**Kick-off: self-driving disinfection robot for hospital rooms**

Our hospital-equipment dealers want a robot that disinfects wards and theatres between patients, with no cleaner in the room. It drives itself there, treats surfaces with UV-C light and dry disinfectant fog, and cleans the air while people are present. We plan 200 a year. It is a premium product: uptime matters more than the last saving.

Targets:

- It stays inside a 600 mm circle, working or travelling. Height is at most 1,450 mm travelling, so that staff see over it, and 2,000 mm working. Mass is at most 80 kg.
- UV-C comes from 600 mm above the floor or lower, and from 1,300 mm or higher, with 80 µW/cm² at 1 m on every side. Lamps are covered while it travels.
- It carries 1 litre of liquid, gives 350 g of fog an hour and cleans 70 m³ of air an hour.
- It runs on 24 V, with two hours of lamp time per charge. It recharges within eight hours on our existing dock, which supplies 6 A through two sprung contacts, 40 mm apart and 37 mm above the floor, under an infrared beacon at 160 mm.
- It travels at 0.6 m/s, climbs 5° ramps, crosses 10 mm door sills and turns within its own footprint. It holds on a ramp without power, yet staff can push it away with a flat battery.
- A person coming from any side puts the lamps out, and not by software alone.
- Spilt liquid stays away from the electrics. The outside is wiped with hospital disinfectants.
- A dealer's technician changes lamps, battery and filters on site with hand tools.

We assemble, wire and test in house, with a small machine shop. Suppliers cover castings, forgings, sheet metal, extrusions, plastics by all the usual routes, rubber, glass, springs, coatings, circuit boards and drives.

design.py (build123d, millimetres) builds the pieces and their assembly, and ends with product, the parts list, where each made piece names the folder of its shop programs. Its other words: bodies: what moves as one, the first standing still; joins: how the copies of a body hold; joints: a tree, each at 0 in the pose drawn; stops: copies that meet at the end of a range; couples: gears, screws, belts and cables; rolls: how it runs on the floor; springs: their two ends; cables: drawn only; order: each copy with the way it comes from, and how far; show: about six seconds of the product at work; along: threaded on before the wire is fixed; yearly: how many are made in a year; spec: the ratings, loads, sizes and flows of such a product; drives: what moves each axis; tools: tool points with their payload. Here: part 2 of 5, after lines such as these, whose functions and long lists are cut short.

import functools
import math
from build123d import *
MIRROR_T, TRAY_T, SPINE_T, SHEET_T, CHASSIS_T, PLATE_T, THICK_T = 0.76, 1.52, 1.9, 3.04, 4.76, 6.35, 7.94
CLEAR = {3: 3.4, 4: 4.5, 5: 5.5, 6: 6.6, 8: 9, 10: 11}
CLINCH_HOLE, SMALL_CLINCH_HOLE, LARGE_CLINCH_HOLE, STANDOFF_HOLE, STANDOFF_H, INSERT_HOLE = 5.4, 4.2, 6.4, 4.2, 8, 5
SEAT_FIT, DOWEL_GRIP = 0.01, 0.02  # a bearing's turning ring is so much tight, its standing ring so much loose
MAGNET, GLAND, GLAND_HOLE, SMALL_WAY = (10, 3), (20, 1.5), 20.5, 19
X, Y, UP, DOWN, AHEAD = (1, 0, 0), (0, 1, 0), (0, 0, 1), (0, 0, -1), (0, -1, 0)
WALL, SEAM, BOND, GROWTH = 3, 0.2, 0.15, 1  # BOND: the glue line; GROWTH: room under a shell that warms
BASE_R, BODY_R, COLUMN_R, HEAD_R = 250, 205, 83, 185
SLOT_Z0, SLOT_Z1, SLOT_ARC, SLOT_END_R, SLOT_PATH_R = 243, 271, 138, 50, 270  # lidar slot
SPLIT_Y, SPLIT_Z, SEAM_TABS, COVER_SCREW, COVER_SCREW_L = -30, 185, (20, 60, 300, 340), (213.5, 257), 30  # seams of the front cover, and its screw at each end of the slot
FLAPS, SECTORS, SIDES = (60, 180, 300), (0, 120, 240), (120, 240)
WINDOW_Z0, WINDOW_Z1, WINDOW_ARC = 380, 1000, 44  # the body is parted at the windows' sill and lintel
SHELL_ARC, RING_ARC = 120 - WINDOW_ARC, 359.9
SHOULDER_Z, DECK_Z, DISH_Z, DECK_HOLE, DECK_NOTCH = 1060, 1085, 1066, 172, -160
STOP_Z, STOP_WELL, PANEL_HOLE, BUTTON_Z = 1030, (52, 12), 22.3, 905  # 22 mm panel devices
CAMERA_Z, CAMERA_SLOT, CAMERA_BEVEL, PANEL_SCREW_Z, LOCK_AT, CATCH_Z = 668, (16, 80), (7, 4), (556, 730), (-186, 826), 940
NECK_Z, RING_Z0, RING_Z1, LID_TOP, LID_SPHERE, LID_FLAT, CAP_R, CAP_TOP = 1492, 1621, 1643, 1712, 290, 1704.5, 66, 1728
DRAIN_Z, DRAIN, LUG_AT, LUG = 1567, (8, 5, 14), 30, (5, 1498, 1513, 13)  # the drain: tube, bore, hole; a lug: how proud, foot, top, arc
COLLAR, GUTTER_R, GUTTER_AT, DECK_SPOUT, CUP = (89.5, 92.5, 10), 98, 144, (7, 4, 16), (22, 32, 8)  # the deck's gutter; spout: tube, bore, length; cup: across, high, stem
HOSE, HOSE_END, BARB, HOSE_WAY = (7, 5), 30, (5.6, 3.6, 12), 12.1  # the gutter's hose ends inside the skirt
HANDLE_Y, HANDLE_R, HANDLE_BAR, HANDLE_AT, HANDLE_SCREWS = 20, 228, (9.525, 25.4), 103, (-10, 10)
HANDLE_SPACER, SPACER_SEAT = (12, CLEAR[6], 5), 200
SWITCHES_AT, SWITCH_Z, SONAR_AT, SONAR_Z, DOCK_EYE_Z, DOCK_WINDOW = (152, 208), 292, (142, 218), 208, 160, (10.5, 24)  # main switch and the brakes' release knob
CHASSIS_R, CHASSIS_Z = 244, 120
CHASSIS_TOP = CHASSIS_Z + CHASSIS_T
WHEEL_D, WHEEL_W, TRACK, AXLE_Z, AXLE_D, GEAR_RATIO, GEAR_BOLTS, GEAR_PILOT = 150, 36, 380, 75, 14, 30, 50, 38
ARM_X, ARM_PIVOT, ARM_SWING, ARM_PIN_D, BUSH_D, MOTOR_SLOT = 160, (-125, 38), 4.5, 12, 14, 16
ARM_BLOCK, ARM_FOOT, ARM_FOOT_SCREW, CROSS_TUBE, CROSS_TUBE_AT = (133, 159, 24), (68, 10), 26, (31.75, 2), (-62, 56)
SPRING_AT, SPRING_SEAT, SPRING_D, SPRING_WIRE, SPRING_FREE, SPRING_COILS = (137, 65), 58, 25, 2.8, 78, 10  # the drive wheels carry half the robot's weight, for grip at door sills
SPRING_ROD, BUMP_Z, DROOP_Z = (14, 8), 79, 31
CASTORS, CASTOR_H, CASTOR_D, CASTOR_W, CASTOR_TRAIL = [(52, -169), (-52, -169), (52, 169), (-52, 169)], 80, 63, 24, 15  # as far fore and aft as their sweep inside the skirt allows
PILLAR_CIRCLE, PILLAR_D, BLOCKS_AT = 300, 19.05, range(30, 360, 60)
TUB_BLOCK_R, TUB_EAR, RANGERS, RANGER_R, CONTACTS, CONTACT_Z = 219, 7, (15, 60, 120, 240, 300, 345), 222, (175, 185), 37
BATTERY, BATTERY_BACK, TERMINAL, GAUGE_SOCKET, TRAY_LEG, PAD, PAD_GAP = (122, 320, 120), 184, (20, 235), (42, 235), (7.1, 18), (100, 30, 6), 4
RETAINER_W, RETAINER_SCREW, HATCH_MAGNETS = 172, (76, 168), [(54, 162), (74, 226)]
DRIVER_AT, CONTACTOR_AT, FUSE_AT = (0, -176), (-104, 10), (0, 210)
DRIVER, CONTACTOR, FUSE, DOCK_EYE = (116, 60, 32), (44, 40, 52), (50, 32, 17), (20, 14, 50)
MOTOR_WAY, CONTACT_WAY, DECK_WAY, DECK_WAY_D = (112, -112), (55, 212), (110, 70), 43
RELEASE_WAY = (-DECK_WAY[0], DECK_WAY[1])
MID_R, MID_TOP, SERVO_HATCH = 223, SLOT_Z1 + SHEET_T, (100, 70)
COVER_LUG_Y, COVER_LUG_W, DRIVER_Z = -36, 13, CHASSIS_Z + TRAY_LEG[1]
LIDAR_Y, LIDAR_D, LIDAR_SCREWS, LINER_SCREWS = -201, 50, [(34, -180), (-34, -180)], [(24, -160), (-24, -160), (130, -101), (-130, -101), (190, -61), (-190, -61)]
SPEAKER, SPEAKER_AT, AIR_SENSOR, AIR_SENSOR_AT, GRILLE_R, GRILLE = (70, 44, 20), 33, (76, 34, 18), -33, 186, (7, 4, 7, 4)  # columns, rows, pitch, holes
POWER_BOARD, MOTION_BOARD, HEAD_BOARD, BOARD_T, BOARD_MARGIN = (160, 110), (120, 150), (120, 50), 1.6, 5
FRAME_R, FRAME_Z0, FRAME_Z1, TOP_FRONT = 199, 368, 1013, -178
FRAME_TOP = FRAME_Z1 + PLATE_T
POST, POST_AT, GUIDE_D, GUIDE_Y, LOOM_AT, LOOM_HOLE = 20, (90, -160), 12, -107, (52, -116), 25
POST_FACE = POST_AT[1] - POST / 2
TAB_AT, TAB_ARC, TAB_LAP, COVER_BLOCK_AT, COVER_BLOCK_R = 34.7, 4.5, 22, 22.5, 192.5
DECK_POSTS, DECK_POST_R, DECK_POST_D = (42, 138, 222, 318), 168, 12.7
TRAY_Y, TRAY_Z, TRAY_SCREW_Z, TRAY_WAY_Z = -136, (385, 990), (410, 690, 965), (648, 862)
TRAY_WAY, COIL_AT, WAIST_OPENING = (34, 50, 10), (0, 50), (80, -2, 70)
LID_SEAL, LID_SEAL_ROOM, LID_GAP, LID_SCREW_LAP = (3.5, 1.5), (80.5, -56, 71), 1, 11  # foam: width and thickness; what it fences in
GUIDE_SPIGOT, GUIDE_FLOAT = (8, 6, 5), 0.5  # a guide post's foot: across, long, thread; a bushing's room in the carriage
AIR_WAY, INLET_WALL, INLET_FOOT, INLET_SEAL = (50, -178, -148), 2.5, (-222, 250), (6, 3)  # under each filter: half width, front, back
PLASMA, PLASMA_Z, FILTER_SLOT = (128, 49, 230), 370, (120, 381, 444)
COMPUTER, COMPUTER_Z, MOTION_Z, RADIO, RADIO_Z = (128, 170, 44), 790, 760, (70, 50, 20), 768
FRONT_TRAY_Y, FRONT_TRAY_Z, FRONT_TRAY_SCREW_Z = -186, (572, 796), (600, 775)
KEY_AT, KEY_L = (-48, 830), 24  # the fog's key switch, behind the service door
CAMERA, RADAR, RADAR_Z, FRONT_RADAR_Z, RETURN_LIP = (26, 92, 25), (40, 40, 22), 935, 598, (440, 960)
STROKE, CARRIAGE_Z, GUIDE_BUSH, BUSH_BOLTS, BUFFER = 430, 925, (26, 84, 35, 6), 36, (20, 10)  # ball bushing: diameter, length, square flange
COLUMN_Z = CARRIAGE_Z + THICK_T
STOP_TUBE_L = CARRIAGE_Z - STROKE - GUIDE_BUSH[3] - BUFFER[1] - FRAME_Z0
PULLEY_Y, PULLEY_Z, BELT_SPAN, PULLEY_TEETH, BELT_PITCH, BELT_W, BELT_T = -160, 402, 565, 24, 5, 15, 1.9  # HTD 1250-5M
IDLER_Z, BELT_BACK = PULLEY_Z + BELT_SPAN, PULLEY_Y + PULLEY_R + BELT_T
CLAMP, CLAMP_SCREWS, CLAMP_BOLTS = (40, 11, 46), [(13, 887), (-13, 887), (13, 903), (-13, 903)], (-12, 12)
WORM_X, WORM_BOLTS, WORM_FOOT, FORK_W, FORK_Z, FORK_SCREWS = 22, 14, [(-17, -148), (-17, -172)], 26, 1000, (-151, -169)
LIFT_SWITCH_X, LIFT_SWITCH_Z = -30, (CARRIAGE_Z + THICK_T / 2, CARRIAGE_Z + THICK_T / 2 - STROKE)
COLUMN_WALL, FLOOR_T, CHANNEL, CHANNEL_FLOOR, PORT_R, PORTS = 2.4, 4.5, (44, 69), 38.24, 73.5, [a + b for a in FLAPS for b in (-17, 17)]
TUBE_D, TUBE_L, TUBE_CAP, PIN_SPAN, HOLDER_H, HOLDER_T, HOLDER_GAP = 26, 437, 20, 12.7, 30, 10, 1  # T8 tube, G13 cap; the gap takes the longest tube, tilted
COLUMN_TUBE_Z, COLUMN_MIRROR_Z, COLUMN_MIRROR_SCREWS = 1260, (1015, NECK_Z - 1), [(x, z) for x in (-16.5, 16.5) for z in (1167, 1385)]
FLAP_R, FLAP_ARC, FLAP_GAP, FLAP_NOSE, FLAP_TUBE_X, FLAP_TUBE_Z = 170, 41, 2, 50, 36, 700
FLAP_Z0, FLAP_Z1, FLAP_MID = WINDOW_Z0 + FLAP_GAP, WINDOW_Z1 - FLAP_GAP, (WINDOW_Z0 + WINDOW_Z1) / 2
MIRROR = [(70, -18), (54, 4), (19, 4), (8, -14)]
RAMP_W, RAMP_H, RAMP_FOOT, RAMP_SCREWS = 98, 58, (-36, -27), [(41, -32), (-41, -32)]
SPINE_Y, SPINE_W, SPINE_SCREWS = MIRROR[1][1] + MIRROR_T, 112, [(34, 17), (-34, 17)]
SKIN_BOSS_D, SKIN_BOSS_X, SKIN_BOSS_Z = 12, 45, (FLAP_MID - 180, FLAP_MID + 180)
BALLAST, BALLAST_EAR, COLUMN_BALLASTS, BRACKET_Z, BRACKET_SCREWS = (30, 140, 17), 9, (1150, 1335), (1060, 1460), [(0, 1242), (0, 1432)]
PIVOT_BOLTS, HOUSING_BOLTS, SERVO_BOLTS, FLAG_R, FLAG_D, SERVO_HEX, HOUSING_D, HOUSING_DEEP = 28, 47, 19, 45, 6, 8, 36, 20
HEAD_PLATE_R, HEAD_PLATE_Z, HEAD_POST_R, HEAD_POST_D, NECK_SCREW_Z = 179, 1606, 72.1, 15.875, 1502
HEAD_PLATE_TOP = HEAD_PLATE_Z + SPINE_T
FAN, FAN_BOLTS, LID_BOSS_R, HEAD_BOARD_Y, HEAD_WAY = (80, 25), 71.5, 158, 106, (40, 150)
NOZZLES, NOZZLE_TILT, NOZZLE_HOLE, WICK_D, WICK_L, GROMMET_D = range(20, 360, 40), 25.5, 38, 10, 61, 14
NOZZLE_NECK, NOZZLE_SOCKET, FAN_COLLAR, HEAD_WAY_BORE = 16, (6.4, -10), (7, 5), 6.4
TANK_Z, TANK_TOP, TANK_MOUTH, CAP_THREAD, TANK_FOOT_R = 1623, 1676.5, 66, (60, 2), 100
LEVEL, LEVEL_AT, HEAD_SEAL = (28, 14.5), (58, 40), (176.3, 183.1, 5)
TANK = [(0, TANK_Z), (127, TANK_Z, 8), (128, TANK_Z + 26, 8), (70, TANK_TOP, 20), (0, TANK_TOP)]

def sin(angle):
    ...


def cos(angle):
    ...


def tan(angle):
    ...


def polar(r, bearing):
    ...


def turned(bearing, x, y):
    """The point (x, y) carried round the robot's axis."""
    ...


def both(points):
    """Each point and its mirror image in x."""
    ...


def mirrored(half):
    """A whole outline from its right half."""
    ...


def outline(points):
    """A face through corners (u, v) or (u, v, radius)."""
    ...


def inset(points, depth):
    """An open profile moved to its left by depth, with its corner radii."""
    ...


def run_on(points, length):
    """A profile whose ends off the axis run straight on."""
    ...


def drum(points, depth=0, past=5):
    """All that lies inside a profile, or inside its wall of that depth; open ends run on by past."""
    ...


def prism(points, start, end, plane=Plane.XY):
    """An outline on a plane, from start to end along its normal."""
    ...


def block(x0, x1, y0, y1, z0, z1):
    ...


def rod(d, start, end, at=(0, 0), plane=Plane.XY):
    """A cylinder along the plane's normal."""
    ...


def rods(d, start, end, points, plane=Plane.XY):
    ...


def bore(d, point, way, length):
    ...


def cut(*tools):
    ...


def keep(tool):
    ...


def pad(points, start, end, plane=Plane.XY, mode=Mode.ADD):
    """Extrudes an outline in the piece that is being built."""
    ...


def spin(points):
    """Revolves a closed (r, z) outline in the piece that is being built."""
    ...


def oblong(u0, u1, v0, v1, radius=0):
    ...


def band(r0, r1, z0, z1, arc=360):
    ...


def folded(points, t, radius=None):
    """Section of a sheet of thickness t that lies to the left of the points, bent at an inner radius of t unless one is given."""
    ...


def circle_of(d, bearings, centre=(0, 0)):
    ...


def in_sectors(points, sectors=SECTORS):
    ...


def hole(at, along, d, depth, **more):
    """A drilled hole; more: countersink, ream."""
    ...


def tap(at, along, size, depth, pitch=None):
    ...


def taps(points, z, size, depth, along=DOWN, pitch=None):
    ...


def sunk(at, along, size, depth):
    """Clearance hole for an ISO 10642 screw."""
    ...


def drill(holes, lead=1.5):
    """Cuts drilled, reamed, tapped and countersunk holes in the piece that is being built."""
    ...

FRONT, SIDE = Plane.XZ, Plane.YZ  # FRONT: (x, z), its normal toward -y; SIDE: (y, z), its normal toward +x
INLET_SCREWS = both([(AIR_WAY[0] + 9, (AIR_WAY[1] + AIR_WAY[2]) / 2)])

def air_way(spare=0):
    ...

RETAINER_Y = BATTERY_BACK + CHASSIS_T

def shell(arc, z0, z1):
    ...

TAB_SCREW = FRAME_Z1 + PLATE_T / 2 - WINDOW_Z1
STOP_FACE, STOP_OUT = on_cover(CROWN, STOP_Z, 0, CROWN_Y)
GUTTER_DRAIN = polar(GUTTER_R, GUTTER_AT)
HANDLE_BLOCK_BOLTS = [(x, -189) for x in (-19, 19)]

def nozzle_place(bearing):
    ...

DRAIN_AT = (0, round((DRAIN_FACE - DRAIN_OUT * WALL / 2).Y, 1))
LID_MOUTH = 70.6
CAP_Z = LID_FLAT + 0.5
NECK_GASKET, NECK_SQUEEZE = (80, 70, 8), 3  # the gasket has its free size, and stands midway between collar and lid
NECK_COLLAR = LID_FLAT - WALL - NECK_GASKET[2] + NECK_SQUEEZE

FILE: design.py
NECK_SIDE = [(LID_MOUTH / 2 - 0.8, CAP_Z), (LID_MOUTH / 2 - 0.3, CAP_Z - 0.5), (LID_MOUTH / 2 - 0.3, NECK_COLLAR), (NECK_GASKET[0] / 2, NECK_COLLAR), (NECK_GASKET[0] / 2, TANK_TOP), (TANK_MOUTH / 2 - 0.1, TANK_TOP), (TANK_MOUTH / 2 - 0.1, TANK_TOP - 4), (TANK_MOUTH / 2 - 0.6, TANK_TOP - 4.5)]
NECK_CORE, NECK_THREAD_L = 57.8, 19


def make_filler_neck():
    """Spin-welded to the tank; M60 x 2 inside. Its collar squeezes a soft foam gasket by a third against the lid."""
    with BuildPart() as part:
        spin([*NECK_SIDE, (NECK_CORE / 2, TANK_TOP - 4.5), (NECK_CORE / 2, CAP_Z - NECK_THREAD_L), (CAP_THREAD[0] / 2, CAP_Z - NECK_THREAD_L), (CAP_THREAD[0] / 2, CAP_Z)])
    return part.part


WICK_IN = LID_SPHERE - (Vector(*TANK[2][:2]) - Vector(0, LID_TOP - LID_SPHERE)).dot(Vector(sin(NOZZLE_TILT), cos(NOZZLE_TILT)))
TANK_HOLES = [hole(p - way * WICK_IN, -way, GROMMET_D, 4) for p, way in map(nozzle_place, NOZZLES)]


def make_tank():
    """Holds 1,200 ml below the wick holes."""
    with BuildPart() as part:
        add(drum(TANK))
        cut(drum(TANK, WALL), rod(TANK_MOUTH, TANK_TOP - 2 * WALL, TANK_TOP))
        drill(TANK_HOLES)
    return part.part


def board_holes(size, y=0):
    return [(i * (size[0] / 2 - BOARD_MARGIN), y + k * (size[1] / 2 - BOARD_MARGIN)) for i in (-1, 1) for k in (-1, 1)]


FAN_SCREWS = circle_of(FAN_BOLTS * math.sqrt(2), range(45, 360, 90))


def make_head_plate():
    """Parts the intake from the room under the lid, and carries tank, fan and board."""
    with BuildPart() as part:
        Cylinder(HEAD_PLATE_R, SPINE_T, align=(Align.CENTER, Align.CENTER, Align.MIN))
        for d, points in ((FAN[0] - 4, [(0, 0)]), (CLINCH_HOLE, FAN_SCREWS), (CLEAR[5], circle_of(2 * HEAD_POST_R, FLAPS)), (CLEAR[4], circle_of(2 * LID_BOSS_R, SECTORS)),
                          (STANDOFF_HOLE, board_holes(HEAD_BOARD, HEAD_BOARD_Y)), (SMALL_WAY, both([HEAD_WAY])), (DRAIN[1], [DRAIN_AT])):
            cut(*rods(d, 0, SPINE_T, points))
    return part.part


def make_head_seal():
    """Foam on the head plate's rim, squeezed by a quarter against the cone, so that the fan's air leaves at the nozzles."""
    inner, outer, high = HEAD_SEAL
    with BuildPart() as part:
        spin(oblong(inner, outer, 0, high))
    return part.part


def make_fan_collar():
    """Closed-cell foam round the fan's hole: liquid on the head plate goes to the drain."""
    with BuildPart() as part:
        spin(oblong(FAN[0] / 2 - 2, FAN[0] / 2 - 2 + FAN_COLLAR[0], 0, FAN_COLLAR[1]))
    return part.part


def round_post(d, length, size, depth, edge=0.5):
    """A turned spacer, tapped at both ends."""
    with BuildPart() as part:
        Cylinder(d / 2, length, align=(Align.CENTER, Align.CENTER, Align.MIN))
        chamfer(part.edges().filter_by(GeomType.CIRCLE), edge)
        drill([tap((0, 0, 0), UP, size, depth), tap((0, 0, length), DOWN, size, depth)])
    return part.part


HEAD_POST = (HEAD_POST_D, HEAD_PLATE_Z - NECK_Z - WALL, 5, 12, 1)
HEAD_POST_HOLES = [tap((0, -HEAD_POST_D / 2, NECK_SCREW_Z - NECK_Z - WALL), Y, 4, HEAD_POST_D + 2)]


def make_head_post():
    d, length, size, depth, edge = HEAD_POST
    with BuildPart() as part:
        Cylinder(d / 2, length, align=(Align.CENTER, Align.CENTER, Align.MIN))
        chamfer(part.edges().filter_by(GeomType.CIRCLE), edge)
        drill([tap((0, 0, length), DOWN, size, depth), *HEAD_POST_HOLES])
    return part.part


def make_lid_boss():
    """Bonded under the lid."""
    with BuildPart() as part:
        add(rod(15, HEAD_PLATE_TOP, RING_Z1 + 21, (0, -LID_BOSS_R)))
        keep(Pos(0, 0, LID_TOP - LID_SPHERE) * Rot(0, 0, 90) * Solid.make_sphere(LID_SPHERE - WALL - BOND))
        cut(rod(INSERT_HOLE, HEAD_PLATE_TOP, HEAD_PLATE_TOP + 9, (0, -LID_BOSS_R)))
    return part.part


# Chassis and running gear

PILLARS = circle_of(PILLAR_CIRCLE, BLOCKS_AT)
TRAY_LEGS = both([(45, y) for y in (-110, 10, 130)])
CHASSIS_WAYS = [*both([MOTOR_WAY]), CONTACT_WAY, RELEASE_WAY]
ARM_BLOCK_L, ARM_BLOCK_MID = ARM_BLOCK[1] - ARM_BLOCK[0], (ARM_BLOCK[0] + ARM_BLOCK[1]) / 2
ARM_BLOCK_SCREWS = both([(ARM_BLOCK_MID, ARM_PIVOT[0] + end * ARM_FOOT_SCREW) for end in (-1, 1)])
EAR = 6  # a bought box has a screw in an ear at each end, this far from it


def ears(size, at=(0, 0)):
    return [(at[0] + side * (size[0] / 2 + EAR), at[1]) for side in (1, -1)]


CHASSIS_HOLES = [*taps([*ears(CONTACTOR, CONTACTOR_AT), *ears(FUSE, FUSE_AT), *circle_of(2 * RANGER_R, RANGERS), *circle_of(2 * TUB_BLOCK_R, BLOCKS_AT)], CHASSIS_TOP, 4, CHASSIS_T + 2),
                 *taps(ARM_BLOCK_SCREWS, CHASSIS_TOP, 6, CHASSIS_T + 2), *[sunk((*p, CHASSIS_TOP), DOWN, 5, CHASSIS_T + 1) for p in both([SPRING_AT])]]


def lane(side, number):
    """One of seven places in a loom hole of the front sector."""
    x, y = polar(7.4 if number else 0, 60 * number)
    return side * LOOM_AT[0] + x, LOOM_AT[1] + y


HOSE_AT = turned(SIDES[0], *lane(1, 3))


def make_chassis(holes=CHASSIS_HOLES):
    with BuildPart() as part:
        add(rod(2 * CHASSIS_R, CHASSIS_Z, CHASSIS_TOP))
        for side in (1, -1):
            pad(oblong(side * TRACK / 2 - WHEEL_W / 2 - 4, side * TRACK / 2 + WHEEL_W / 2 + 4, -72, 72, 6), CHASSIS_Z, CHASSIS_TOP, mode=Mode.SUBTRACT)
        for d, points in ((CLEAR[10], CASTORS), (CLEAR[8], PILLARS), (CLEAR[4] + 0.5, TRAY_LEGS), (TRAY_LEG[0], ears(DRIVER, DRIVER_AT)), (LOOM_HOLE, CHASSIS_WAYS), (HOSE_WAY, [HOSE_AT])):
            cut(*rods(d, CHASSIS_Z, CHASSIS_TOP, points))
        drill(holes)
    return part.part


CASTOR_POST = (31.75, CHASSIS_Z - CASTOR_H, 10, 18)
LOWER_PILLAR = (PILLAR_D, SLOT_Z1 - CHASSIS_TOP, 8, 18)
UPPER_PILLAR = (PILLAR_D, FRAME_Z0 - PLATE_T - MID_TOP, 8, 18)
DECK_POST = (DECK_POST_D, DECK_Z - WALL - FRAME_TOP, 4, 12)


def make_castor_post():
    return round_post(*CASTOR_POST)


def make_lower_pillar():
    return round_post(*LOWER_PILLAR)


def make_upper_pillar():
    return round_post(*UPPER_PILLAR)


def make_deck_post():
    return round_post(*DECK_POST)


GEAR_SCREWS = circle_of(GEAR_BOLTS, range(45, 360, 90), (0, AXLE_Z))


def arm_holes(side):
    return [hole((side * (ARM_X + CHASSIS_T), *ARM_PIVOT), (-side, 0, 0), ARM_PIN_D - 0.3, CHASSIS_T + 2, ream=ARM_PIN_D)]


def swing_arm(side, holes):
    """Carries a gearmotor, whose shaft drops in through a slot, between the spring's seat and a low, far pivot: drive and brake hardly change the wheel's load."""
    (py, pz), (sx, sy), t = ARM_PIVOT, SPRING_AT, CHASSIS_T
    root, tail = SPRING_SEAT + t, (sy - 19, sy + 19)
    with BuildPart() as part:
        pad([(py - 14, pz - 14, 13), (34, AXLE_Z - 45, 8), (34, root + 8), (tail[0], root + 8), (tail[0], root), (tail[1], root), (tail[1], root + 26, 6), (24, AXLE_Z + 33, 30), (-24, AXLE_Z + 33, 30), (py - 14, pz + 10, 13)], ARM_X, ARM_X + t, SIDE)
        pad(folded([(sx - 17, SPRING_SEAT - t), (ARM_X + t, SPRING_SEAT - t), (ARM_X + t, root + 4)], t), -tail[1], -tail[0], FRONT)
        pad(oblong(sx - 4.8, sx + 4.8, sy - 7, sy + 7, 4.8), 0, SPRING_SEAT, mode=Mode.SUBTRACT)
        pad(oblong(-MOTOR_SLOT / 2, MOTOR_SLOT / 2, AXLE_Z, CHASSIS_Z), ARM_X, ARM_X + t, SIDE, Mode.SUBTRACT)
        for d, points in ((GEAR_PILOT + 0.3, [(0, AXLE_Z)]), (CLEAR[5], GEAR_SCREWS), (CROSS_TUBE[0] + 0.25, [CROSS_TUBE_AT])):
            cut(*rods(d, ARM_X, ARM_X + t, points, SIDE))
        if side < 0:
            mirror(about=Plane.YZ, mode=Mode.REPLACE)
        drill(holes)
    return part.part


def make_left_arm(holes=arm_holes(1)):
    return swing_arm(1, holes)


def make_right_arm(holes=arm_holes(-1)):
    return swing_arm(-1, holes)


CROSS_TUBE_L = 2 * (ARM_X + CHASSIS_T)


def make_cross_tube():
    """Welded through both arms, it makes them one axle."""
    return sleeve(CROSS_TUBE[0], CROSS_TUBE[0] - 2 * CROSS_TUBE[1], CROSS_TUBE_L)


ARM_BLOCK_TOP = CHASSIS_Z - ARM_PIVOT[1]
ARM_BLOCK_HOLES = [hole((ARM_BLOCK_L / 2, 0, 0), (-1, 0, 0), BUSH_D - 0.5, ARM_BLOCK_L + 2, ream=BUSH_D), *[hole((0, end * ARM_FOOT_SCREW, ARM_BLOCK_TOP), DOWN, CLEAR[6], ARM_FOOT[1] + 1) for end in (-1, 1)]]

def make_arm_block(holes=ARM_BLOCK_HOLES):
    """Its foot is screwed to the chassis from below, so that the axle drops out with its wheels and motors."""
    stem, foot, seat = ARM_BLOCK[2] / 2, ARM_FOOT[0] / 2, ARM_BLOCK_TOP - ARM_FOOT[1]
    with BuildPart() as part:
        pad(mirrored([(stem, -13, 6), (stem, seat, 8), (foot, seat), (foot, ARM_BLOCK_TOP)]), -ARM_BLOCK_L / 2, ARM_BLOCK_L / 2, SIDE)
        drill(holes)
    return part.part


def clip_end(d, z, groove, width):
    """A pin's side from its tip up past the groove of a DIN 6799 clip whose upper face lies at z."""
    return [(d / 2 - 0.6, z - width - 2.5), (d / 2, z - width - 1.9), (d / 2, z - width), (groove / 2, z - width), (groove / 2, z), (d / 2, z)]


ARM_CLIP = ARM_BLOCK[0] - 1.2 - ARM_X
ARM_PIN = [*clip_end(ARM_PIN_D - 0.04, ARM_CLIP, 9, 1.15), (ARM_PIN_D / 2 - 0.02, CHASSIS_T), (8.5, CHASSIS_T), (8.5, CHASSIS_T + 2.5), (8, CHASSIS_T + 3)]
SPRING_GUIDE = [*clip_end(SPRING_ROD[1], DROOP_Z, 6, 0.75), (SPRING_ROD[1] / 2, BUMP_Z), (SPRING_ROD[0] / 2 - 0.5, BUMP_Z), (SPRING_ROD[0] / 2, BUMP_Z + 0.5), (SPRING_ROD[0] / 2, CHASSIS_Z)]
SPRING_GUIDE_TAP = (5, 13)


def pin(side):
    """A solid turned piece from the profile of its side."""
    with BuildPart() as part:
        spin([(0, side[0][1]), *side, (0, side[-1][1])])
    return part.part


def make_arm_pin():
    """Its head is welded to the arm all round."""
    return pin(ARM_PIN)


def make_spring_guide():
    with BuildPart() as part:
        add(pin(SPRING_GUIDE))
        drill([tap((0, 0, CHASSIS_Z), DOWN, *SPRING_GUIDE_TAP)])
    return part.part


def sleeve(outer, inner, length):
    with BuildPart() as part:
        spin(oblong(inner / 2, outer / 2, 0, length))
    return part.part


def make_handle_spacer():
    """Passes the deck's wall, so that the handle's screws clamp metal to metal."""
    return sleeve(*HANDLE_SPACER)


def make_arm_spring():
    return sleeve(SPRING_D, SPRING_D - 2 * SPRING_WIRE, CHASSIS_Z - SPRING_SEAT)


CONTACT_THREAD, CONTACT_L, CONTACT_RELIEF, CONTACT_TAP, LUG_T = (12, 1), 9, (10.4, 2), (4, 9), 0.8
CONTACT = [(CONTACT_THREAD[0] / 2 - 0.7, -CONTACT_L), (CONTACT_THREAD[0] / 2, 0.7 - CONTACT_L), (CONTACT_THREAD[0] / 2, -CONTACT_RELIEF[1]), (CONTACT_RELIEF[0] / 2, -CONTACT_RELIEF[1]), (CONTACT_RELIEF[0] / 2, 0),
           (11, 0), (11, 7), (9, 9)]


def make_charge_contact():
    """A nut on its shank holds it in the skirt. The lead's ring terminal is screwed to its end face under a wave washer, with no plastic in that joint."""
    with BuildPart() as part:
        add(pin(CONTACT))
        drill([tap((0, 0, CONTACT[0][1]), UP, *CONTACT_TAP)])
    return part.part


BATTERY_Z, BATTERY_FRONT = CHASSIS_TOP + TRAY_LEG[1], BATTERY_BACK - BATTERY[1]
RETAINER_HOLES = [tap((x, RETAINER_Y, z), AHEAD, 4, CHASSIS_T + 2) for x, z in ears(DOCK_EYE, (0, DOCK_EYE_Z))]


def make_battery_tray():
    """It stands above the sensor band, so that the pack slides out at the rear between two pillars."""
    t, (_, screw_z) = SPINE_T, RETAINER_SCREW
    x, floor, top, front, end = BATTERY[0] / 2 + 0.5 + t, BATTERY_Z - t, screw_z + 18, BATTERY_FRONT - PAD_GAP - t, BATTERY_BACK - 8
    ear = prism(folded([(RETAINER_W / 2, BATTERY_BACK), (x - t, BATTERY_BACK), (x - t, end)], t), screw_z - 18, top)
    with BuildPart() as part:
        pad(folded([(-x, top), (-x, floor), (x, floor), (x, top)], t), -end, -front - 10, FRONT)
        pad(folded([(front, top), (front, floor), (front + 10, floor)], t), 8 - x, x - 8, SIDE)
        add([ear, ear.mirror(Plane.YZ)])
        cut(*rods(TRAY_LEG[0], floor, BATTERY_Z, TRAY_LEGS), *rods(LARGE_CLINCH_HOLE, -end, -BATTERY_BACK, both([RETAINER_SCREW]), FRONT))
    return part.part


def make_battery_retainer(holes=RETAINER_HOLES):
    """Presses the pack against the pad; it carries the dock eye, and the hatch's magnets cling to it."""
    half, (x, z) = RETAINER_W / 2, HATCH_MAGNETS[1]
    with BuildPart() as part:
        pad(mirrored([(half, BATTERY_Z + 4, 4), (half, z + 10, 4), (x - 11, z + 10, 4), (x - 11, DOCK_EYE_Z + 22, 8)]), -RETAINER_Y, -BATTERY_BACK, FRONT)
        cut(*rods(CLEAR[5] + 0.5, -BATTERY_BACK, -RETAINER_Y, both([RETAINER_SCREW]), FRONT))
        drill(holes)
    return part.part


def make_battery_pad():
    """Foam; the pack squeezes it by a third."""
    w, h, t = PAD
    with BuildPart() as part:
        pad(oblong(-w / 2, w / 2, -h / 2, h / 2, 5), 0, t)
    return part.part


DECK_WAYS = both([DECK_WAY, (DECK_WAY[0], -DECK_WAY[1])])
MID_HOLES = [*taps([*LINER_SCREWS, *LIDAR_SCREWS], MID_TOP, 3, SHEET_T + 2), *[tap((x, COVER_LUG_Y, z), Y, 4, SHEET_T + 2) for x, z in both([COVER_SCREW])],
             *taps([turned(a, *p) for size, a in ((SPEAKER, SPEAKER_AT), (AIR_SENSOR, AIR_SENSOR_AT)) for p in ears(size, (0, -GRILLE_R))], MID_TOP, 4, SHEET_T + 2)]


def make_mid_deck(holes=MID_HOLES):
    """Roof of the lidar slot, through which speaker and air sensor reach the room; it carries the power board, and the front cover on two lugs. The rear flap's servo drops through it into the battery's bay."""
    (columns, rows, pitch, size), (x, z), (wide, deep) = GRILLE, COVER_SCREW, SERVO_HATCH
    grille = [((i - (columns - 1) / 2) * pitch, (k - (rows - 1) / 2) * pitch - GRILLE_R) for i in range(columns) for k in range(rows)]
    root = COVER_LUG_Y + 3 * SHEET_T
    with BuildPart() as part:
        add(rod(2 * MID_R, SLOT_Z1, MID_TOP))
        pad(oblong(-LIDAR_D / 2 - 1, LIDAR_D / 2 + 1, -280, LIDAR_Y + LIDAR_D / 2 + 1, LIDAR_D / 2 + 1), SLOT_Z1, MID_TOP, mode=Mode.SUBTRACT)
        pad(oblong(-wide / 2, wide / 2, FLAP_R - deep / 2, FLAP_R + deep / 2, 10), SLOT_Z1, MID_TOP, mode=Mode.SUBTRACT)
        cut(*[Rot(0, 0, a) * block(-AIR_WAY[0] - 4, AIR_WAY[0] + 4, -280, -200, SLOT_Z1, MID_TOP) for a in SIDES])  # room for the inlet ducts
        for side in (1, -1):
            cut(block(side * (x - COVER_LUG_W / 2 - SHEET_T), side * 280, -280, root, SLOT_Z1, MID_TOP))
            pad(folded([(root, MID_TOP), (COVER_LUG_Y, MID_TOP), (COVER_LUG_Y, z - 7)], SHEET_T), side * x - COVER_LUG_W / 2, side * x + COVER_LUG_W / 2, SIDE)
        for d, points in ((CLEAR[8], PILLARS), (STANDOFF_HOLE, board_holes(POWER_BOARD)), (DECK_WAY_D, DECK_WAYS), (HOSE_WAY, [HOSE_AT]), (size, in_sectors(grille, (SPEAKER_AT, AIR_SENSOR_AT)))):
            cut(*rods(d, SLOT_Z1, MID_TOP, points))
        drill(holes)
    return part.part


# Frame

POSTS, GUIDES, LOOMS = in_sectors(both([POST_AT])), in_sectors([(0, GUIDE_Y)]), in_sectors(both([LOOM_AT]))
HOUSING_SCREWS = circle_of(HOUSING_BOLTS, FLAPS)
STOP_LEAD = 2 * math.degrees(math.asin(FLAG_D / 2 / FLAG_R))
FLAP_STOPS = circle_of(2 * FLAG_R, (90 - STOP_LEAD, STOP_LEAD - 90))
FLAP_SWITCHES = both([(FLAG_R, 0)])
COVER_BLOCKS = [a + side * COVER_BLOCK_AT for a in SIDES for side in (1, -1)]
TABS = [a + side * TAB_AT for a in SECTORS for side in (1, -1)]


def at_flaps(points):
    return in_sectors([(x, y - FLAP_R) for x, y in points], FLAPS)


WAIST_LID_SCREWS = both([(50, LID_SEAL_ROOM[1] - LID_SCREW_LAP), (50, LID_SEAL_ROOM[2] + LID_SCREW_LAP)])
LID_Z = FRAME_Z0 + LID_GAP
STOP_BRACKET_SCREWS = both([(23, -155)])
WAIST_HOLES = [*taps([*at_flaps(HOUSING_SCREWS), *circle_of(2 * COVER_BLOCK_R, COVER_BLOCKS), *WAIST_LID_SCREWS, *in_sectors(INLET_SCREWS, SIDES)], FRAME_Z0, 4, PLATE_T + 2), *taps(WORM_FOOT, FRAME_Z0, 5, PLATE_T + 2),
               *taps(at_flaps(FLAP_SWITCHES), FRAME_Z0, 8, PLATE_T + 2, pitch=1), *[hole((*p, FRAME_Z0), DOWN, GUIDE_SPIGOT[0] - 0.2, PLATE_T + 2, ream=GUIDE_SPIGOT[0]) for p in GUIDES]]
TOP_HOLES = [*taps([*at_flaps(HOUSING_SCREWS), *STOP_BRACKET_SCREWS], FRAME_TOP, 4, PLATE_T + 2), *[hole((*p, FRAME_TOP), DOWN, FLAG_D - 0.2, PLATE_T + 2, ream=FLAG_D - DOWEL_GRIP) for p in at_flaps(FLAP_STOPS)],
             *[tap((*polar(FRAME_R, a), WINDOW_Z1 + TAB_SCREW), (*polar(-1, a), 0), 3, 7) for a in TABS], *[hole((*p, FRAME_TOP), DOWN, CLEAR[4], PLATE_T + 1) for p in circle_of(2 * DECK_POST_R, DECK_POSTS)],
             *[hole((*p, FRAME_TOP), DOWN, CLEAR[5], PLATE_T + 1) for p in [*[(0, y) for y in FORK_SCREWS], *in_sectors(HANDLE_BLOCK_BOLTS, (HANDLE_AT, -HANDLE_AT))]]]


def frame_plate(z):
    """What the waist plate and the top plate share."""
    with BuildPart() as part:
        add(rod(2 * FRAME_R, z, z + PLATE_T))
        for d, points in ((CLEAR[5], POSTS), (HOUSING_D + 0.2, at_flaps([(0, 0)])), (LOOM_HOLE, LOOMS)):
            cut(*rods(d, z, z + PLATE_T, points))
    return part.part


def make_waist_plate(holes=WAIST_HOLES):
    """The guide posts stand in its reamed holes. The power board is unscrewed and lifted out through its opening. Its rim stands out under each flap, and holds the shells' lower tabs sideways."""
    z, (half, y0, y1) = FRAME_Z0 - PLATE_T, WAIST_OPENING
    with BuildPart() as part:
        add(frame_plate(z))
        add([Rot(0, 0, a) * band(FRAME_R - 1, BODY_R - WALL - 0.6, z, FRAME_Z0, 120 - 2 * TAB_AT - TAB_ARC - 0.2) for a in FLAPS])
        pad(oblong(-half, half, y0, y1, 12), z, FRAME_Z0, mode=Mode.SUBTRACT)
        cut(*rods(10, z, FRAME_Z0, board_holes(POWER_BOARD)[::2]), rod(41, z, FRAME_Z0, (WORM_X + 19, PULLEY_Y)), *rods(CLEAR[8], z, FRAME_Z0, PILLARS))
        cut(*[Rot(0, 0, a) * prism(air_way(), z, FRAME_Z0) for a in SIDES])
        drill(holes)
    return part.part


def make_waist_lid():
    """Shuts every hole over the power board, and holds the coiled cord's lower end."""
    half, (_, y0), (_, y1) = LID_SEAL_ROOM[0] + LID_SEAL[0], WAIST_LID_SCREWS[0], WAIST_LID_SCREWS[-1]
    with BuildPart() as part:
        pad(oblong(-half, half, y0 - 6, y1 + 6, 12), LID_Z, LID_Z + SHEET_T)
        cut(*rods(CLEAR[4], LID_Z, LID_Z + SHEET_T, WAIST_LID_SCREWS), rod(GLAND_HOLE, LID_Z, LID_Z + SHEET_T, COIL_AT))
    return part.part


def make_lid_seal():
    """Foam; the lid, drawn down on four washers, squeezes it by a third."""
    (width, t), (half, y0, y1) = LID_SEAL, LID_SEAL_ROOM
    with BuildPart() as part:
        pad(oblong(-half - width, half + width, y0 - width, y1 + width, 4 + width), 0, t)
        pad(oblong(-half, half, y0, y1, 4), 0, t, mode=Mode.SUBTRACT)
    return part.part


def make_top_plate(holes=TOP_HOLES):
    with BuildPart() as part:
        add(frame_plate(FRAME_Z1))
        cut(rod(2 * COLUMN_R + 6, FRAME_Z1, FRAME_TOP), block(-150, 150, -250, TOP_FRONT, FRAME_Z1, FRAME_TOP))
        cut(*rods(CLEAR[6], FRAME_Z1, FRAME_TOP, GUIDES), rod(CUP[2] + 2 * BOND, FRAME_Z1, FRAME_TOP, GUTTER_DRAIN))
        drill(holes)
    return part.part


def make_stop_bracket():
    """Its prongs back the brow's well on both sides of the stop button, so that a blow goes into the top plate; the deck lifts off them."""
    seat, rise = STOP_FACE - STOP_OUT * (STOP_WELL[1] + WALL), Vector(0, STOP_OUT.Z, -STOP_OUT.Y)
    knee, tip = seat + rise * ((FRAME_TOP + SHEET_T - seat.Z) / rise.Z), seat - rise * 24
    (x, y), _ = STOP_BRACKET_SCREWS
    with BuildPart() as part:
        pad(folded([(y + 25, knee.Z), (knee.Y, knee.Z), (tip.Y, tip.Z)], SHEET_T), -x - 7, x + 7, SIDE)
        pad(oblong(7 - x, x - 7, -260, y + 12, 4), WINDOW_Z1 - 20, DECK_Z, mode=Mode.SUBTRACT)
        cut(*rods(CLEAR[4] + 0.5, FRAME_TOP, knee.Z, STOP_BRACKET_SCREWS))
    return part.part


POST_L, POST_PORT = FRAME_Z1 - FRAME_Z0, 4.2
POST_SIDE = [(-POST / 2, POST / 2, 1.5), (-3.1, POST / 2), (-3.1, 8.2), (-5.5, 8.2), (-5.5, 6.6), (-2.8, 3.9), (2.8, 3.9), (5.5, 6.6), (5.5, 8.2), (3.1, 8.2), (3.1, POST / 2)]
POST_SECTION = [(*turned(-a, p[0], p[1]), *p[2:]) for a in range(0, 360, 90) for p in POST_SIDE]
POST_HOLES = [tap((0, 0, 0), UP, 5, 14), tap((0, 0, POST_L), DOWN, 5, 14)]


def make_frame_post(holes=POST_HOLES):
    """20 x 20 profile with 6 mm T-slots."""
    with BuildPart() as part:
        pad(POST_SECTION, 0, POST_L)
        cut(rod(POST_PORT, 0, POST_L))
        drill(holes)
    return part.part


PLASMA_SCREWS = both([(44, PLASMA_Z + PLASMA[2] + EAR), (44, 420)])
COMPUTER_SCREWS = both([(44, COMPUTER_Z + k * (COMPUTER[1] / 2 + EAR)) for k in (-1, 1)])
RADAR_SCREWS = ears(RADAR, (0, RADAR_Z))


def hat(web, half, z0, z1, screw_z):
    """A tray whose flanges lie on two posts and whose web stands at y = web; return lips back the shell's edges beside the flaps."""
    edge = POST_AT[0] + 8
    lip = prism(folded([polar(BODY_R - WALL - TRAY_T - 0.3, SHELL_ARC / 2 - 1.5), (edge + 4, POST_FACE), (edge, POST_FACE)], TRAY_T), max(z0, RETURN_LIP[0]), min(z1, RETURN_LIP[1]))
    with BuildPart() as part:
        pad(folded([(edge, POST_FACE), (half, POST_FACE), (half, web), (-half, web), (-half, POST_FACE), (-edge, POST_FACE)], TRAY_T), z0, z1)
        add([lip, lip.mirror(Plane.YZ)])
        cut(*rods(CLEAR[4] + 0.5, 150, 190, both([(POST_AT[0], z) for z in screw_z]), FRONT))
    return part.part


def tray_way(spare=0):
    w, h, corner = TRAY_WAY
    return oblong(-w / 2 - spare, w / 2 + spare, -h / 2 - spare, h / 2 + spare, corner + spare)


def tray_ways(heights):
    return both([(LOOM_AT[0] - 5, z) for z in heights])


def side_tray(clinches, standoffs, ways):
    with BuildPart() as part:
        add(hat(TRAY_Y, 74, *TRAY_Z, TRAY_SCREW_Z))
        for d, points in ((CLINCH_HOLE, [*PLASMA_SCREWS, *RADAR_SCREWS, *clinches]), (STANDOFF_HOLE, standoffs)):
            if points:
                cut(*rods(d, 100, 150, points, FRONT))
        cut(*[Pos(x, 0, z) * prism(tray_way(), 100, 150, FRONT) for x, z in tray_ways(ways)])
    return part.part


def make_computer_tray():
    return side_tray(COMPUTER_SCREWS, [], TRAY_WAY_Z[:1])


def make_board_tray():
    return side_tray([], board_holes(MOTION_BOARD, MOTION_Z), TRAY_WAY_Z)


FRONT_TRAY_UNITS = (("Radio", RADIO, RADIO_Z), ("Depth camera", CAMERA, CAMERA_Z), ("Radar", RADAR, FRONT_RADAR_Z))
FRONT_TRAY_CLINCHES = [p for _, size, z in FRONT_TRAY_UNITS for p in ears(size, (0, z))]


def make_front_tray():
    with BuildPart() as part:
        add(hat(FRONT_TRAY_Y, 66, *FRONT_TRAY_Z, FRONT_TRAY_SCREW_Z))
        pad(oblong(KEY_AT[0] - 12, KEY_AT[0] + 12, FRONT_TRAY_Z[1] - 10, KEY_AT[1] + 12, 5), -FRONT_TRAY_Y, TRAY_T - FRONT_TRAY_Y, FRONT)
        cut(*rods(CLINCH_HOLE, 180, 200, FRONT_TRAY_CLINCHES, FRONT), rod(12.2, 180, 200, KEY_AT, FRONT))
        cut(*[prism(oblong(x - 9, x + 9, z - 8, z + 8), 160, 175, FRONT) for x, z in both([(POST_AT[0], PANEL_SCREW_Z[1])])])
    return part.part


# Lift

CLAMP_Y = BELT_BACK + CLAMP[1] / 2
BUSH_SCREWS = in_sectors(circle_of(BUSH_BOLTS, range(45, 360, 90), (0, GUIDE_Y)))
CARRIAGE_HOLES = [*taps(BUSH_SCREWS, COLUMN_Z, 4, THICK_T + 2), *[hole((*p, COLUMN_Z), DOWN, CLEAR[5], THICK_T + 1) for p in [*circle_of(2 * PORT_R, PORTS), *[(x, CLAMP_Y) for x in CLAMP_BOLTS]]]]


def make_carriage(holes=CARRIAGE_HOLES):
    """Carries the column on three ball bushings; the front lobe takes the belt and trips the end switches."""
    with BuildPart() as part:
        add(rod(2 * COLUMN_R + 4, CARRIAGE_Z, COLUMN_Z))
        add([Rot(0, 0, a) * prism(oblong(-21, 21, GUIDE_Y - 21, 0, 8), CARRIAGE_Z, COLUMN_Z) for a in SIDES])
        pad(oblong(-36, 36, BELT_BACK + 0.6, 0, 4), CARRIAGE_Z, COLUMN_Z)
        cut(*rods(GUIDE_BUSH[0] + 2 * GUIDE_FLOAT, CARRIAGE_Z, COLUMN_Z, GUIDES), rod(DECK_WAY_D, CARRIAGE_Z, COLUMN_Z, COIL_AT))
        drill(holes)
    return part.part


STOP_TUBE = (15.875, 1.6)


def make_stop_tube():
    """Stands the lower buffer off the waist plate."""
    return sleeve(STOP_TUBE[0], STOP_TUBE[0] - 2 * STOP_TUBE[1], STOP_TUBE_L)


CLAMP_HOLES = [*taps([(x, CLAMP_Y) for x in CLAMP_BOLTS], CARRIAGE_Z, 5, 11), *[tap((x, BELT_BACK, z), Y, 4, CLAMP[1] + 2) for x, z in CLAMP_SCREWS]]


def make_clamp_block(holes=CLAMP_HOLES):
    """Backs the belt under the carriage."""
    with BuildPart() as part:
        pad(oblong(-CLAMP[0] / 2, CLAMP[0] / 2, BELT_BACK, BELT_BACK + CLAMP[1]), CARRIAGE_Z - CLAMP[2], CARRIAGE_Z)
        drill(holes)
    return part.part


WORM_SCREWS = [(PULLEY_Y + i * WORM_BOLTS, PULLEY_Z + k * WORM_BOLTS) for i in (-1, 1) for k in (-1, 1)]


def make_motor_bracket():
    with BuildPart() as part:
        pad(folded([(-26, FRAME_Z0), (WORM_X, FRAME_Z0), (WORM_X, PULLEY_Z + 24)], SHEET_T), -PULLEY_Y - 23, -PULLEY_Y + 23, FRONT)
        cut(*rods(CLEAR[5], FRAME_Z0, FRAME_Z0 + SHEET_T, WORM_FOOT), *rods(CLEAR[4], 10, 30, WORM_SCREWS, SIDE), rod(14.2, 10, 30, (PULLEY_Y, PULLEY_Z), SIDE))
    return part.part


FORK_BAR, FORK_FOOT = (3, 34.925), IDLER_Z - 12
FORK_X = FORK_W / 2 + FORK_BAR[0]
FORK_HOLES = [*[hole((0, y, FORK_Z), DOWN, LARGE_CLINCH_HOLE, FORK_BAR[0] + 1) for y in FORK_SCREWS], hole((FORK_X, PULLEY_Y, IDLER_Z), (-1, 0, 0), 8.1, 2 * FORK_X + 1)]


def make_idler_fork(holes=FORK_HOLES):
    """Two screws draw it up to tension the belt."""
    with BuildPart() as part:
        pad(folded([(FORK_X, FORK_FOOT), (FORK_X, FORK_Z), (-FORK_X, FORK_Z), (-FORK_X, FORK_FOOT)], FORK_BAR[0]), -PULLEY_Y - FORK_BAR[1] / 2, -PULLEY_Y + FORK_BAR[1] / 2, FRONT)
        drill(holes)
    return part.part


IDLER_PIN = [*clip_end(7.98, -FORK_X - 0.1, 6, 0.75), (3.99, FORK_X), (6.2, FORK_X), (6.2, FORK_X + 2), (5.7, FORK_X + 2.5)]
IDLER_SPACER = (10.5, 8.1, FORK_W / 2 - 10)


def make_idler_pin():
    return pin(IDLER_PIN)


def make_idler_spacer():
    return sleeve(*IDLER_SPACER)


SWITCH_ARM_Y = POST_AT[1] + POST / 2
SWITCH_ARM_HOLES = [tap((LIFT_SWITCH_X, SWITCH_ARM_Y, 0), Y, 8, SHEET_T + 2, 1)]
SWITCH_ARM_SCREWS = [(-POST_AT[0], z) for z in (-9, 9)]


def make_switch_arm(holes=SWITCH_ARM_HOLES):
    """Holds a lift end switch off a post, and slides to set it."""
    with BuildPart() as part:
        pad([(-POST_AT[0] - 7, -16, 3), (-POST_AT[0] + 12, -16, 3), (LIFT_SWITCH_X + 8, -8, 5), (LIFT_SWITCH_X + 8, 8, 5), (-POST_AT[0] + 12, 16, 3), (-POST_AT[0] - 7, 16, 3)], -SWITCH_ARM_Y - SHEET_T, -SWITCH_ARM_Y, FRONT)
        cut(*rods(CLEAR[4], 100, 200, SWITCH_ARM_SCREWS, FRONT))
        drill(holes)
    return part.part


def holder_screws(x, z):
    """Screw of each of a tube's two holders."""
    return [(x, z + k * (TUBE_L / 2 - 7)) for k in (-1, 1)]


def holder_pegs(x, z):
    return [(x, z + k * (TUBE_L / 2 + HOLDER_T / 2)) for k in (-1, 1)]


CHANNEL_LINE = [(CHANNEL[0] / 2, -CHANNEL_FLOOR), (CHANNEL[1] / 2, -math.sqrt(COLUMN_R ** 2 - CHANNEL[1] ** 2 / 4))]
PORT_D, PEG_HOLE = 4.2, 6.2
COLUMN_HOLES = [*taps(circle_of(2 * PORT_R, PORTS), COLUMN_Z, 5, 14, UP), *taps(circle_of(2 * PORT_R, PORTS), NECK_Z, 5, 14),
                *[tap((*turned(a, x, -CHANNEL_FLOOR), z), (*polar(-1, a), 0), 3, FLOOR_T + 1.5) for a in SECTORS for x, z in [*holder_screws(0, COLUMN_TUBE_Z), *COLUMN_MIRROR_SCREWS]],
                *[hole((*polar(CHANNEL_FLOOR, a), z), (*polar(-1, a), 0), PEG_HOLE, FLOOR_T + 1) for a in SECTORS for _, z in holder_pegs(0, COLUMN_TUBE_Z)],
                *[hole((x, -CHANNEL_FLOOR, z), Y, CLEAR[4], FLOOR_T + 1) for x, z in BRACKET_SCREWS]]


def channel(depth, floor=0):
    """A lamp channel's face, or its back; the floor is thicker by floor, for its threads."""
    (x0, y0), (x1, y1) = run_on(CHANNEL_LINE, 12)[1], run_on(CHANNEL_LINE, floor)[0]
    return inset([(-x0, y0), (-x1, y1, 1.6), (x1, y1, 1.6), (x0, y0)], depth)

def make_column(holes=COLUMN_HOLES):
    """An extrusion with three lamp channels and six screw ports. Raised, it gives up a tube that is tilted out at the top and lifted."""
    with BuildPart() as part:
        with BuildSketch(Plane.XY.offset(COLUMN_Z)):
            Circle(COLUMN_R)
            add([Rot(0, 0, a) * outline(channel(0)) for a in SECTORS], mode=Mode.SUBTRACT)
            with BuildSketch(mode=Mode.SUBTRACT):
                Circle(COLUMN_R - COLUMN_WALL)
                add([Rot(0, 0, a) * outline(channel(COLUMN_WALL, FLOOR_T - COLUMN_WALL)) for a in SECTORS], mode=Mode.SUBTRACT)
                add([Rot(0, 0, a) * outline(oblong(-4.6, 4.6, -COLUMN_R - 5, 4.6 - PORT_R, 4.5)) for a in PORTS], mode=Mode.SUBTRACT)
            with Locations(circle_of(2 * PORT_R, PORTS)):
                Circle(PORT_D / 2, mode=Mode.SUBTRACT)
        extrude(amount=NECK_Z - COLUMN_Z)
        drill(holes)
    return part.part


def make_column_reflector():
    (x0, y0), (x1, y1) = CHANNEL_LINE[0], run_on(CHANNEL_LINE, -1.5)[1]
    with BuildPart() as part:
        pad(folded([(x1 - 0.3, y1), (x0 - 0.3, y0), (0.3 - x0, y0), (0.3 - x1, y1)], MIRROR_T), *COLUMN_MIRROR_Z)
        cut(*rods(CLEAR[3], 30, 45, [*holder_screws(0, COLUMN_TUBE_Z), *COLUMN_MIRROR_SCREWS], FRONT), *rods(PEG_HOLE, 30, 45, holder_pegs(0, COLUMN_TUBE_Z), FRONT),
            *rods(CLEAR[4], 30, 45, BRACKET_SCREWS, FRONT))
    return part.part


def ballast_screws(z=0):
    return [(0, z + k * (BALLAST[1] / 2 + BALLAST_EAR)) for k in (-1, 1)]


BRACKET_Y = channel(COLUMN_WALL, FLOOR_T - COLUMN_WALL)[1][1]
BRACKET_FACE = BRACKET_Y + CHASSIS_T
BRACKET_HOLES = [tap((x, BRACKET_Y, z), Y, 4, CHASSIS_T + 2) for x, z in [*BRACKET_SCREWS, *[p for level in COLUMN_BALLASTS for p in ballast_screws(level)]]]


def make_ballast_bracket(holes=BRACKET_HOLES):
    """Wired outside, let down into the column from the top, and screwed through the front channel; the coiled cord hangs from its arm."""
    (foot, top), half = BRACKET_Z, BALLAST[0] / 2 + 1
    with BuildPart() as part:
        pad(folded([(COIL_AT[1], top), (BRACKET_Y, top), (BRACKET_Y, foot)], CHASSIS_T, 8), -half, half, SIDE)
        add(rod(2 * half, top - CHASSIS_T, top, COIL_AT))
        cut(rod(GLAND_HOLE, top - CHASSIS_T, top, COIL_AT))
        drill(holes)
    return part.part


# Flaps

PIVOT_SCREWS = circle_of(PIVOT_BOLTS, FLAPS)
FLAP_HOLDER_SCREWS = [p for x in (FLAP_TUBE_X, -FLAP_TUBE_X) for p in holder_screws(x, FLAP_TUBE_Z)]
FLAP_PEGS = [p for x in (FLAP_TUBE_X, -FLAP_TUBE_X) for p in holder_pegs(x, FLAP_TUBE_Z)]
SPINE_WAY = (0, FLAP_Z1 - 68)
SPINE_BACK, SKIN_SCREWS = SPINE_Y + SPINE_T, both([(SKIN_BOSS_X, z) for z in SKIN_BOSS_Z])
FLAP_END_HOLES = [*taps(PIVOT_SCREWS, 0, 4, THICK_T + 2, UP), *[sunk((*p, 0), UP, 4, THICK_T + 1) for p in SPINE_SCREWS], *[hole((*p, 0), UP, FLAG_D - 0.2, THICK_T + 2, ream=FLAG_D - DOWEL_GRIP) for p in FLAP_SWITCHES],
                  *taps(RAMP_SCREWS, THICK_T, 3, THICK_T + 2)]


def make_flap_skin():
    with BuildPart() as part:
        add(Pos(0, -FLAP_R) * Rot(0, 0, 180) * shell(FLAP_ARC, FLAP_Z0, FLAP_Z1))
    return part.part


def make_skin_boss():
    """Bonded behind the skin, which goes on last and is screwed from the lamps' side."""
    with BuildPart() as part:
        spin([(0, 16), (INSERT_HOLE / 2 - 10 * tan(1), 16), (INSERT_HOLE / 2, 6), (INSERT_HOLE / 2, 0), (SKIN_BOSS_D / 2, 0), (SKIN_BOSS_D / 2 - 25 * tan(1), 25), (0, 25)])
        keep(rod(2 * (BODY_R - WALL - 0.1), -SKIN_BOSS_D, SKIN_BOSS_D, (-SKIN_BOSS_X, -FLAP_R - SPINE_BACK), FRONT))
    return part.part


def make_flap_end(holes=FLAP_END_HOLES):
    """Its curved nose stands proud of the body when the flap is open; turned over, it is the upper end."""
    x, y = (BODY_R - WALL) * sin(FLAP_ARC / 2), (BODY_R - WALL) * cos(FLAP_ARC / 2) - FLAP_R
    with BuildPart() as part:
        with BuildSketch():
            with BuildLine():
                ThreePointArc((x, y), (0, BODY_R - WALL - FLAP_R), (-x, y))
                Line((-x, y), (-x, -20))
                ThreePointArc((-x, -20), (0, -FLAP_NOSE), (x, -20))
                Line((x, -20), (x, y))
            make_face()
            Circle(4.5, mode=Mode.SUBTRACT)
        extrude(amount=THICK_T)
        drill(holes)
    return part.part


def make_flap_spine():
    """A tray behind the reflector that ties the ends together; the ballast and all leads lie on its back, open while the skin is off."""
    z0, z1, half = FLAP_Z0 + THICK_T, FLAP_Z1 - THICK_T, SPINE_W / 2
    with BuildPart() as part:
        pad(folded([(-half, 22), (-half, SPINE_Y), (half, SPINE_Y), (half, 22)], SPINE_T), z0 + 8, z1 - 8)
        pad(folded([(25, z1), (SPINE_Y, z1), (SPINE_Y, z0), (25, z0)], SPINE_T), 12 - half, half - 12, SIDE)
        cut(*rods(CLINCH_HOLE, z0, z1, SPINE_SCREWS))
        for d, points in ((SMALL_CLINCH_HOLE, FLAP_HOLDER_SCREWS), (CLINCH_HOLE, ballast_screws(FLAP_TUBE_Z)), (PEG_HOLE, FLAP_PEGS), (CLEAR[4] + 0.5, SKIN_SCREWS), (SMALL_WAY, [SPINE_WAY])):
            cut(*rods(d, -10, 0, points, FRONT))
    return part.part


def make_flap_reflector():
    with BuildPart() as part:
        pad(folded([*[(-x, y) for x, y in MIRROR], *MIRROR[::-1]], MIRROR_T), FLAP_Z0 + THICK_T + 0.5, FLAP_Z1 - THICK_T - 0.5)
        cut(*rods(CLEAR[3], -10, 0, FLAP_HOLDER_SCREWS, FRONT), *rods(PEG_HOLE, -10, 0, FLAP_PEGS, FRONT), *rods(CLEAR[4] + 0.5, -10, 0, SKIN_SCREWS, FRONT))
    return part.part


def make_flap_ramp():
    """A sloping mirror at each end of the bay, notched over the reflector's ridge; it stands on the flap's end."""
    (front, toe), back, (_, _, root, crest) = RAMP_FOOT, MIRROR[1][1] - 0.5, MIRROR
    slope = Plane((0, toe, 0), X, (0, -RAMP_H, back - toe))
    up = lambda y: (y - toe) / slope.y_dir.Y
    with BuildPart() as part:
        pad(folded([(front, 0), (toe, 0), (back, RAMP_H)], MIRROR_T), -RAMP_W / 2, RAMP_W / 2, SIDE)
        pad(mirrored([(crest[0] + 0.5, up(crest[1] - 0.8)), (root[0] + 2, up(root[1] + 1))]), -1, 2, slope, Mode.SUBTRACT)
        cut(*rods(CLEAR[3], 0, MIRROR_T, RAMP_SCREWS))
    return part.part


PIVOT_FLANGE = 5
PIVOT_SHOULDER = FRAME_Z0 - FLAP_Z0
PIVOT_SIDE = [(7, PIVOT_SHOULDER - 9), (7.5 + SEAT_FIT / 2, PIVOT_SHOULDER - 8.5), (7.5 + SEAT_FIT / 2, PIVOT_SHOULDER), (9.3, PIVOT_SHOULDER), (9.3, -PIVOT_FLANGE), (18.5, -PIVOT_FLANGE), (18.5, 0)]
PIVOT_HEX = SERVO_HEX + 0.1
PIVOT_HOLES = [hole((*p, 0), DOWN, CLEAR[4], PIVOT_FLANGE + 1) for p in PIVOT_SCREWS]


def make_flap_pivot():
    """The hexagon takes the servo's shaft below, and passes the lamp lead above."""
    with BuildPart() as part:
        add(pin(PIVOT_SIDE))
        pad(circle_of(PIVOT_HEX / cos(30), range(30, 360, 60)), PIVOT_SIDE[0][1], 0, mode=Mode.SUBTRACT)
        drill(PIVOT_HOLES)
    return part.part


HOUSING_FLANGE, HOUSING_WAY = -PLATE_T - 4, 12.1
HOUSING_SIDE = [(HOUSING_D / 2 - 0.5, 0), (HOUSING_D / 2, -0.5), (HOUSING_D / 2, -PLATE_T), (28, -PLATE_T), (28, HOUSING_FLANGE), (HOUSING_D / 2, HOUSING_FLANGE), (HOUSING_D / 2, -HOUSING_DEEP)]
HOUSING_BORE = [(14.5, 0), (14 + SEAT_FIT / 2, -0.5), (14 + SEAT_FIT / 2, -7), (12.8, -7), (12.8, 3 - HOUSING_DEEP), (HOUSING_WAY / 2, 3 - HOUSING_DEEP), (HOUSING_WAY / 2, -HOUSING_DEEP)]  # seat for a 6902 bearing; the upper one floats in it by 1 mm
SERVO_SCREWS = circle_of(SERVO_BOLTS, range(45, 360, 90))
HOUSING_HOLES = [*[hole((*p, HOUSING_FLANGE), UP, CLEAR[4], 5) for p in HOUSING_SCREWS], *[hole((*p, -HOUSING_DEEP), UP, CLEAR[3], 4) for p in SERVO_SCREWS]]


def make_bearing_housing():
    with BuildPart() as part:
        spin([*HOUSING_SIDE, *HOUSING_BORE[::-1]])
        drill(HOUSING_HOLES)
    return part.part


# Circuit boards, bare

def bare_board(size):
    with BuildPart() as part:
        pad(oblong(-size[0] / 2, size[0] / 2, -size[1] / 2, size[1] / 2), 0, BOARD_T)
        cut(*rods(3.2, 0, BOARD_T, board_holes(size)))
    return part.part


def make_power_board():
    return bare_board(POWER_BOARD)


def make_motion_board():
    return bare_board(MOTION_BOARD)


def make_head_board():
    return bare_board(HEAD_BOARD)


# Standard parts

HEADS = {"ISO4762": {3: (5.5, 2.5), 4: (7, 3), 5: (8.5, 4), 6: (10, 5), 10: (16, 8)}, "ISO7380": {3: (5.7, 2), 4: (7.6, 2.5), 5: (9.5, 3), 8: (14, 5)}, "ISO10642": {3: (6.7, 2), 4: (9, 2.5), 5: (11.2, 3), 6: (13.4, 4)}}
SCREW_KINDS = {"Cap screw": "ISO4762", "Button screw": "ISO7380", "Countersunk screw": "ISO10642"}


def hexagon(flats):
    return circle_of(flats / cos(30), range(30, 360, 60))


def make_screw(kind, d, length):
    head, key = HEADS[kind][d]
    r, top = head / 2, {"ISO4762": d, "ISO7380": 0.55 * d, "ISO10642": 0}[kind]
    shape = {"ISO4762": [(d / 2, 0), (r, 0), (r, 0.9 * d), (0.9 * r, d)], "ISO7380": [(d / 2, 0), (r, 0), (r, 0.08 * d), (0.75 * r, 0.4 * d), (0.42 * r + 0.2, top)], "ISO10642": [(d / 2, d / 2 - r), (r, 0)]}[kind]
    with BuildPart() as part:
        spin([(0, -length), (0.39 * d, -length), (d / 2, 0.11 * d - length), *shape, (0, top)])
        pad(hexagon(key), top - (0.55 if kind == "ISO4762" else 0.35) * d, top, mode=Mode.SUBTRACT)
    return part.part


def make_set_screw():
    with BuildPart() as part:
        spin([(0, -6), (1.55, -6), (2, -5.5), (2, 0), (0, 0)])
        pad(hexagon(2), -2.3, 0, mode=Mode.SUBTRACT)
    return part.part


def make_ring_terminal():
    """Its barrel points along y."""
    with BuildPart() as part:
        add([rod(9, 0, LUG_T), block(-2, 2, 0, 8, 0, LUG_T), bore(4.5, (0, 6, 2.25), Y, 8)])
        cut(rod(4.3, 0, LUG_T))
    return part.part
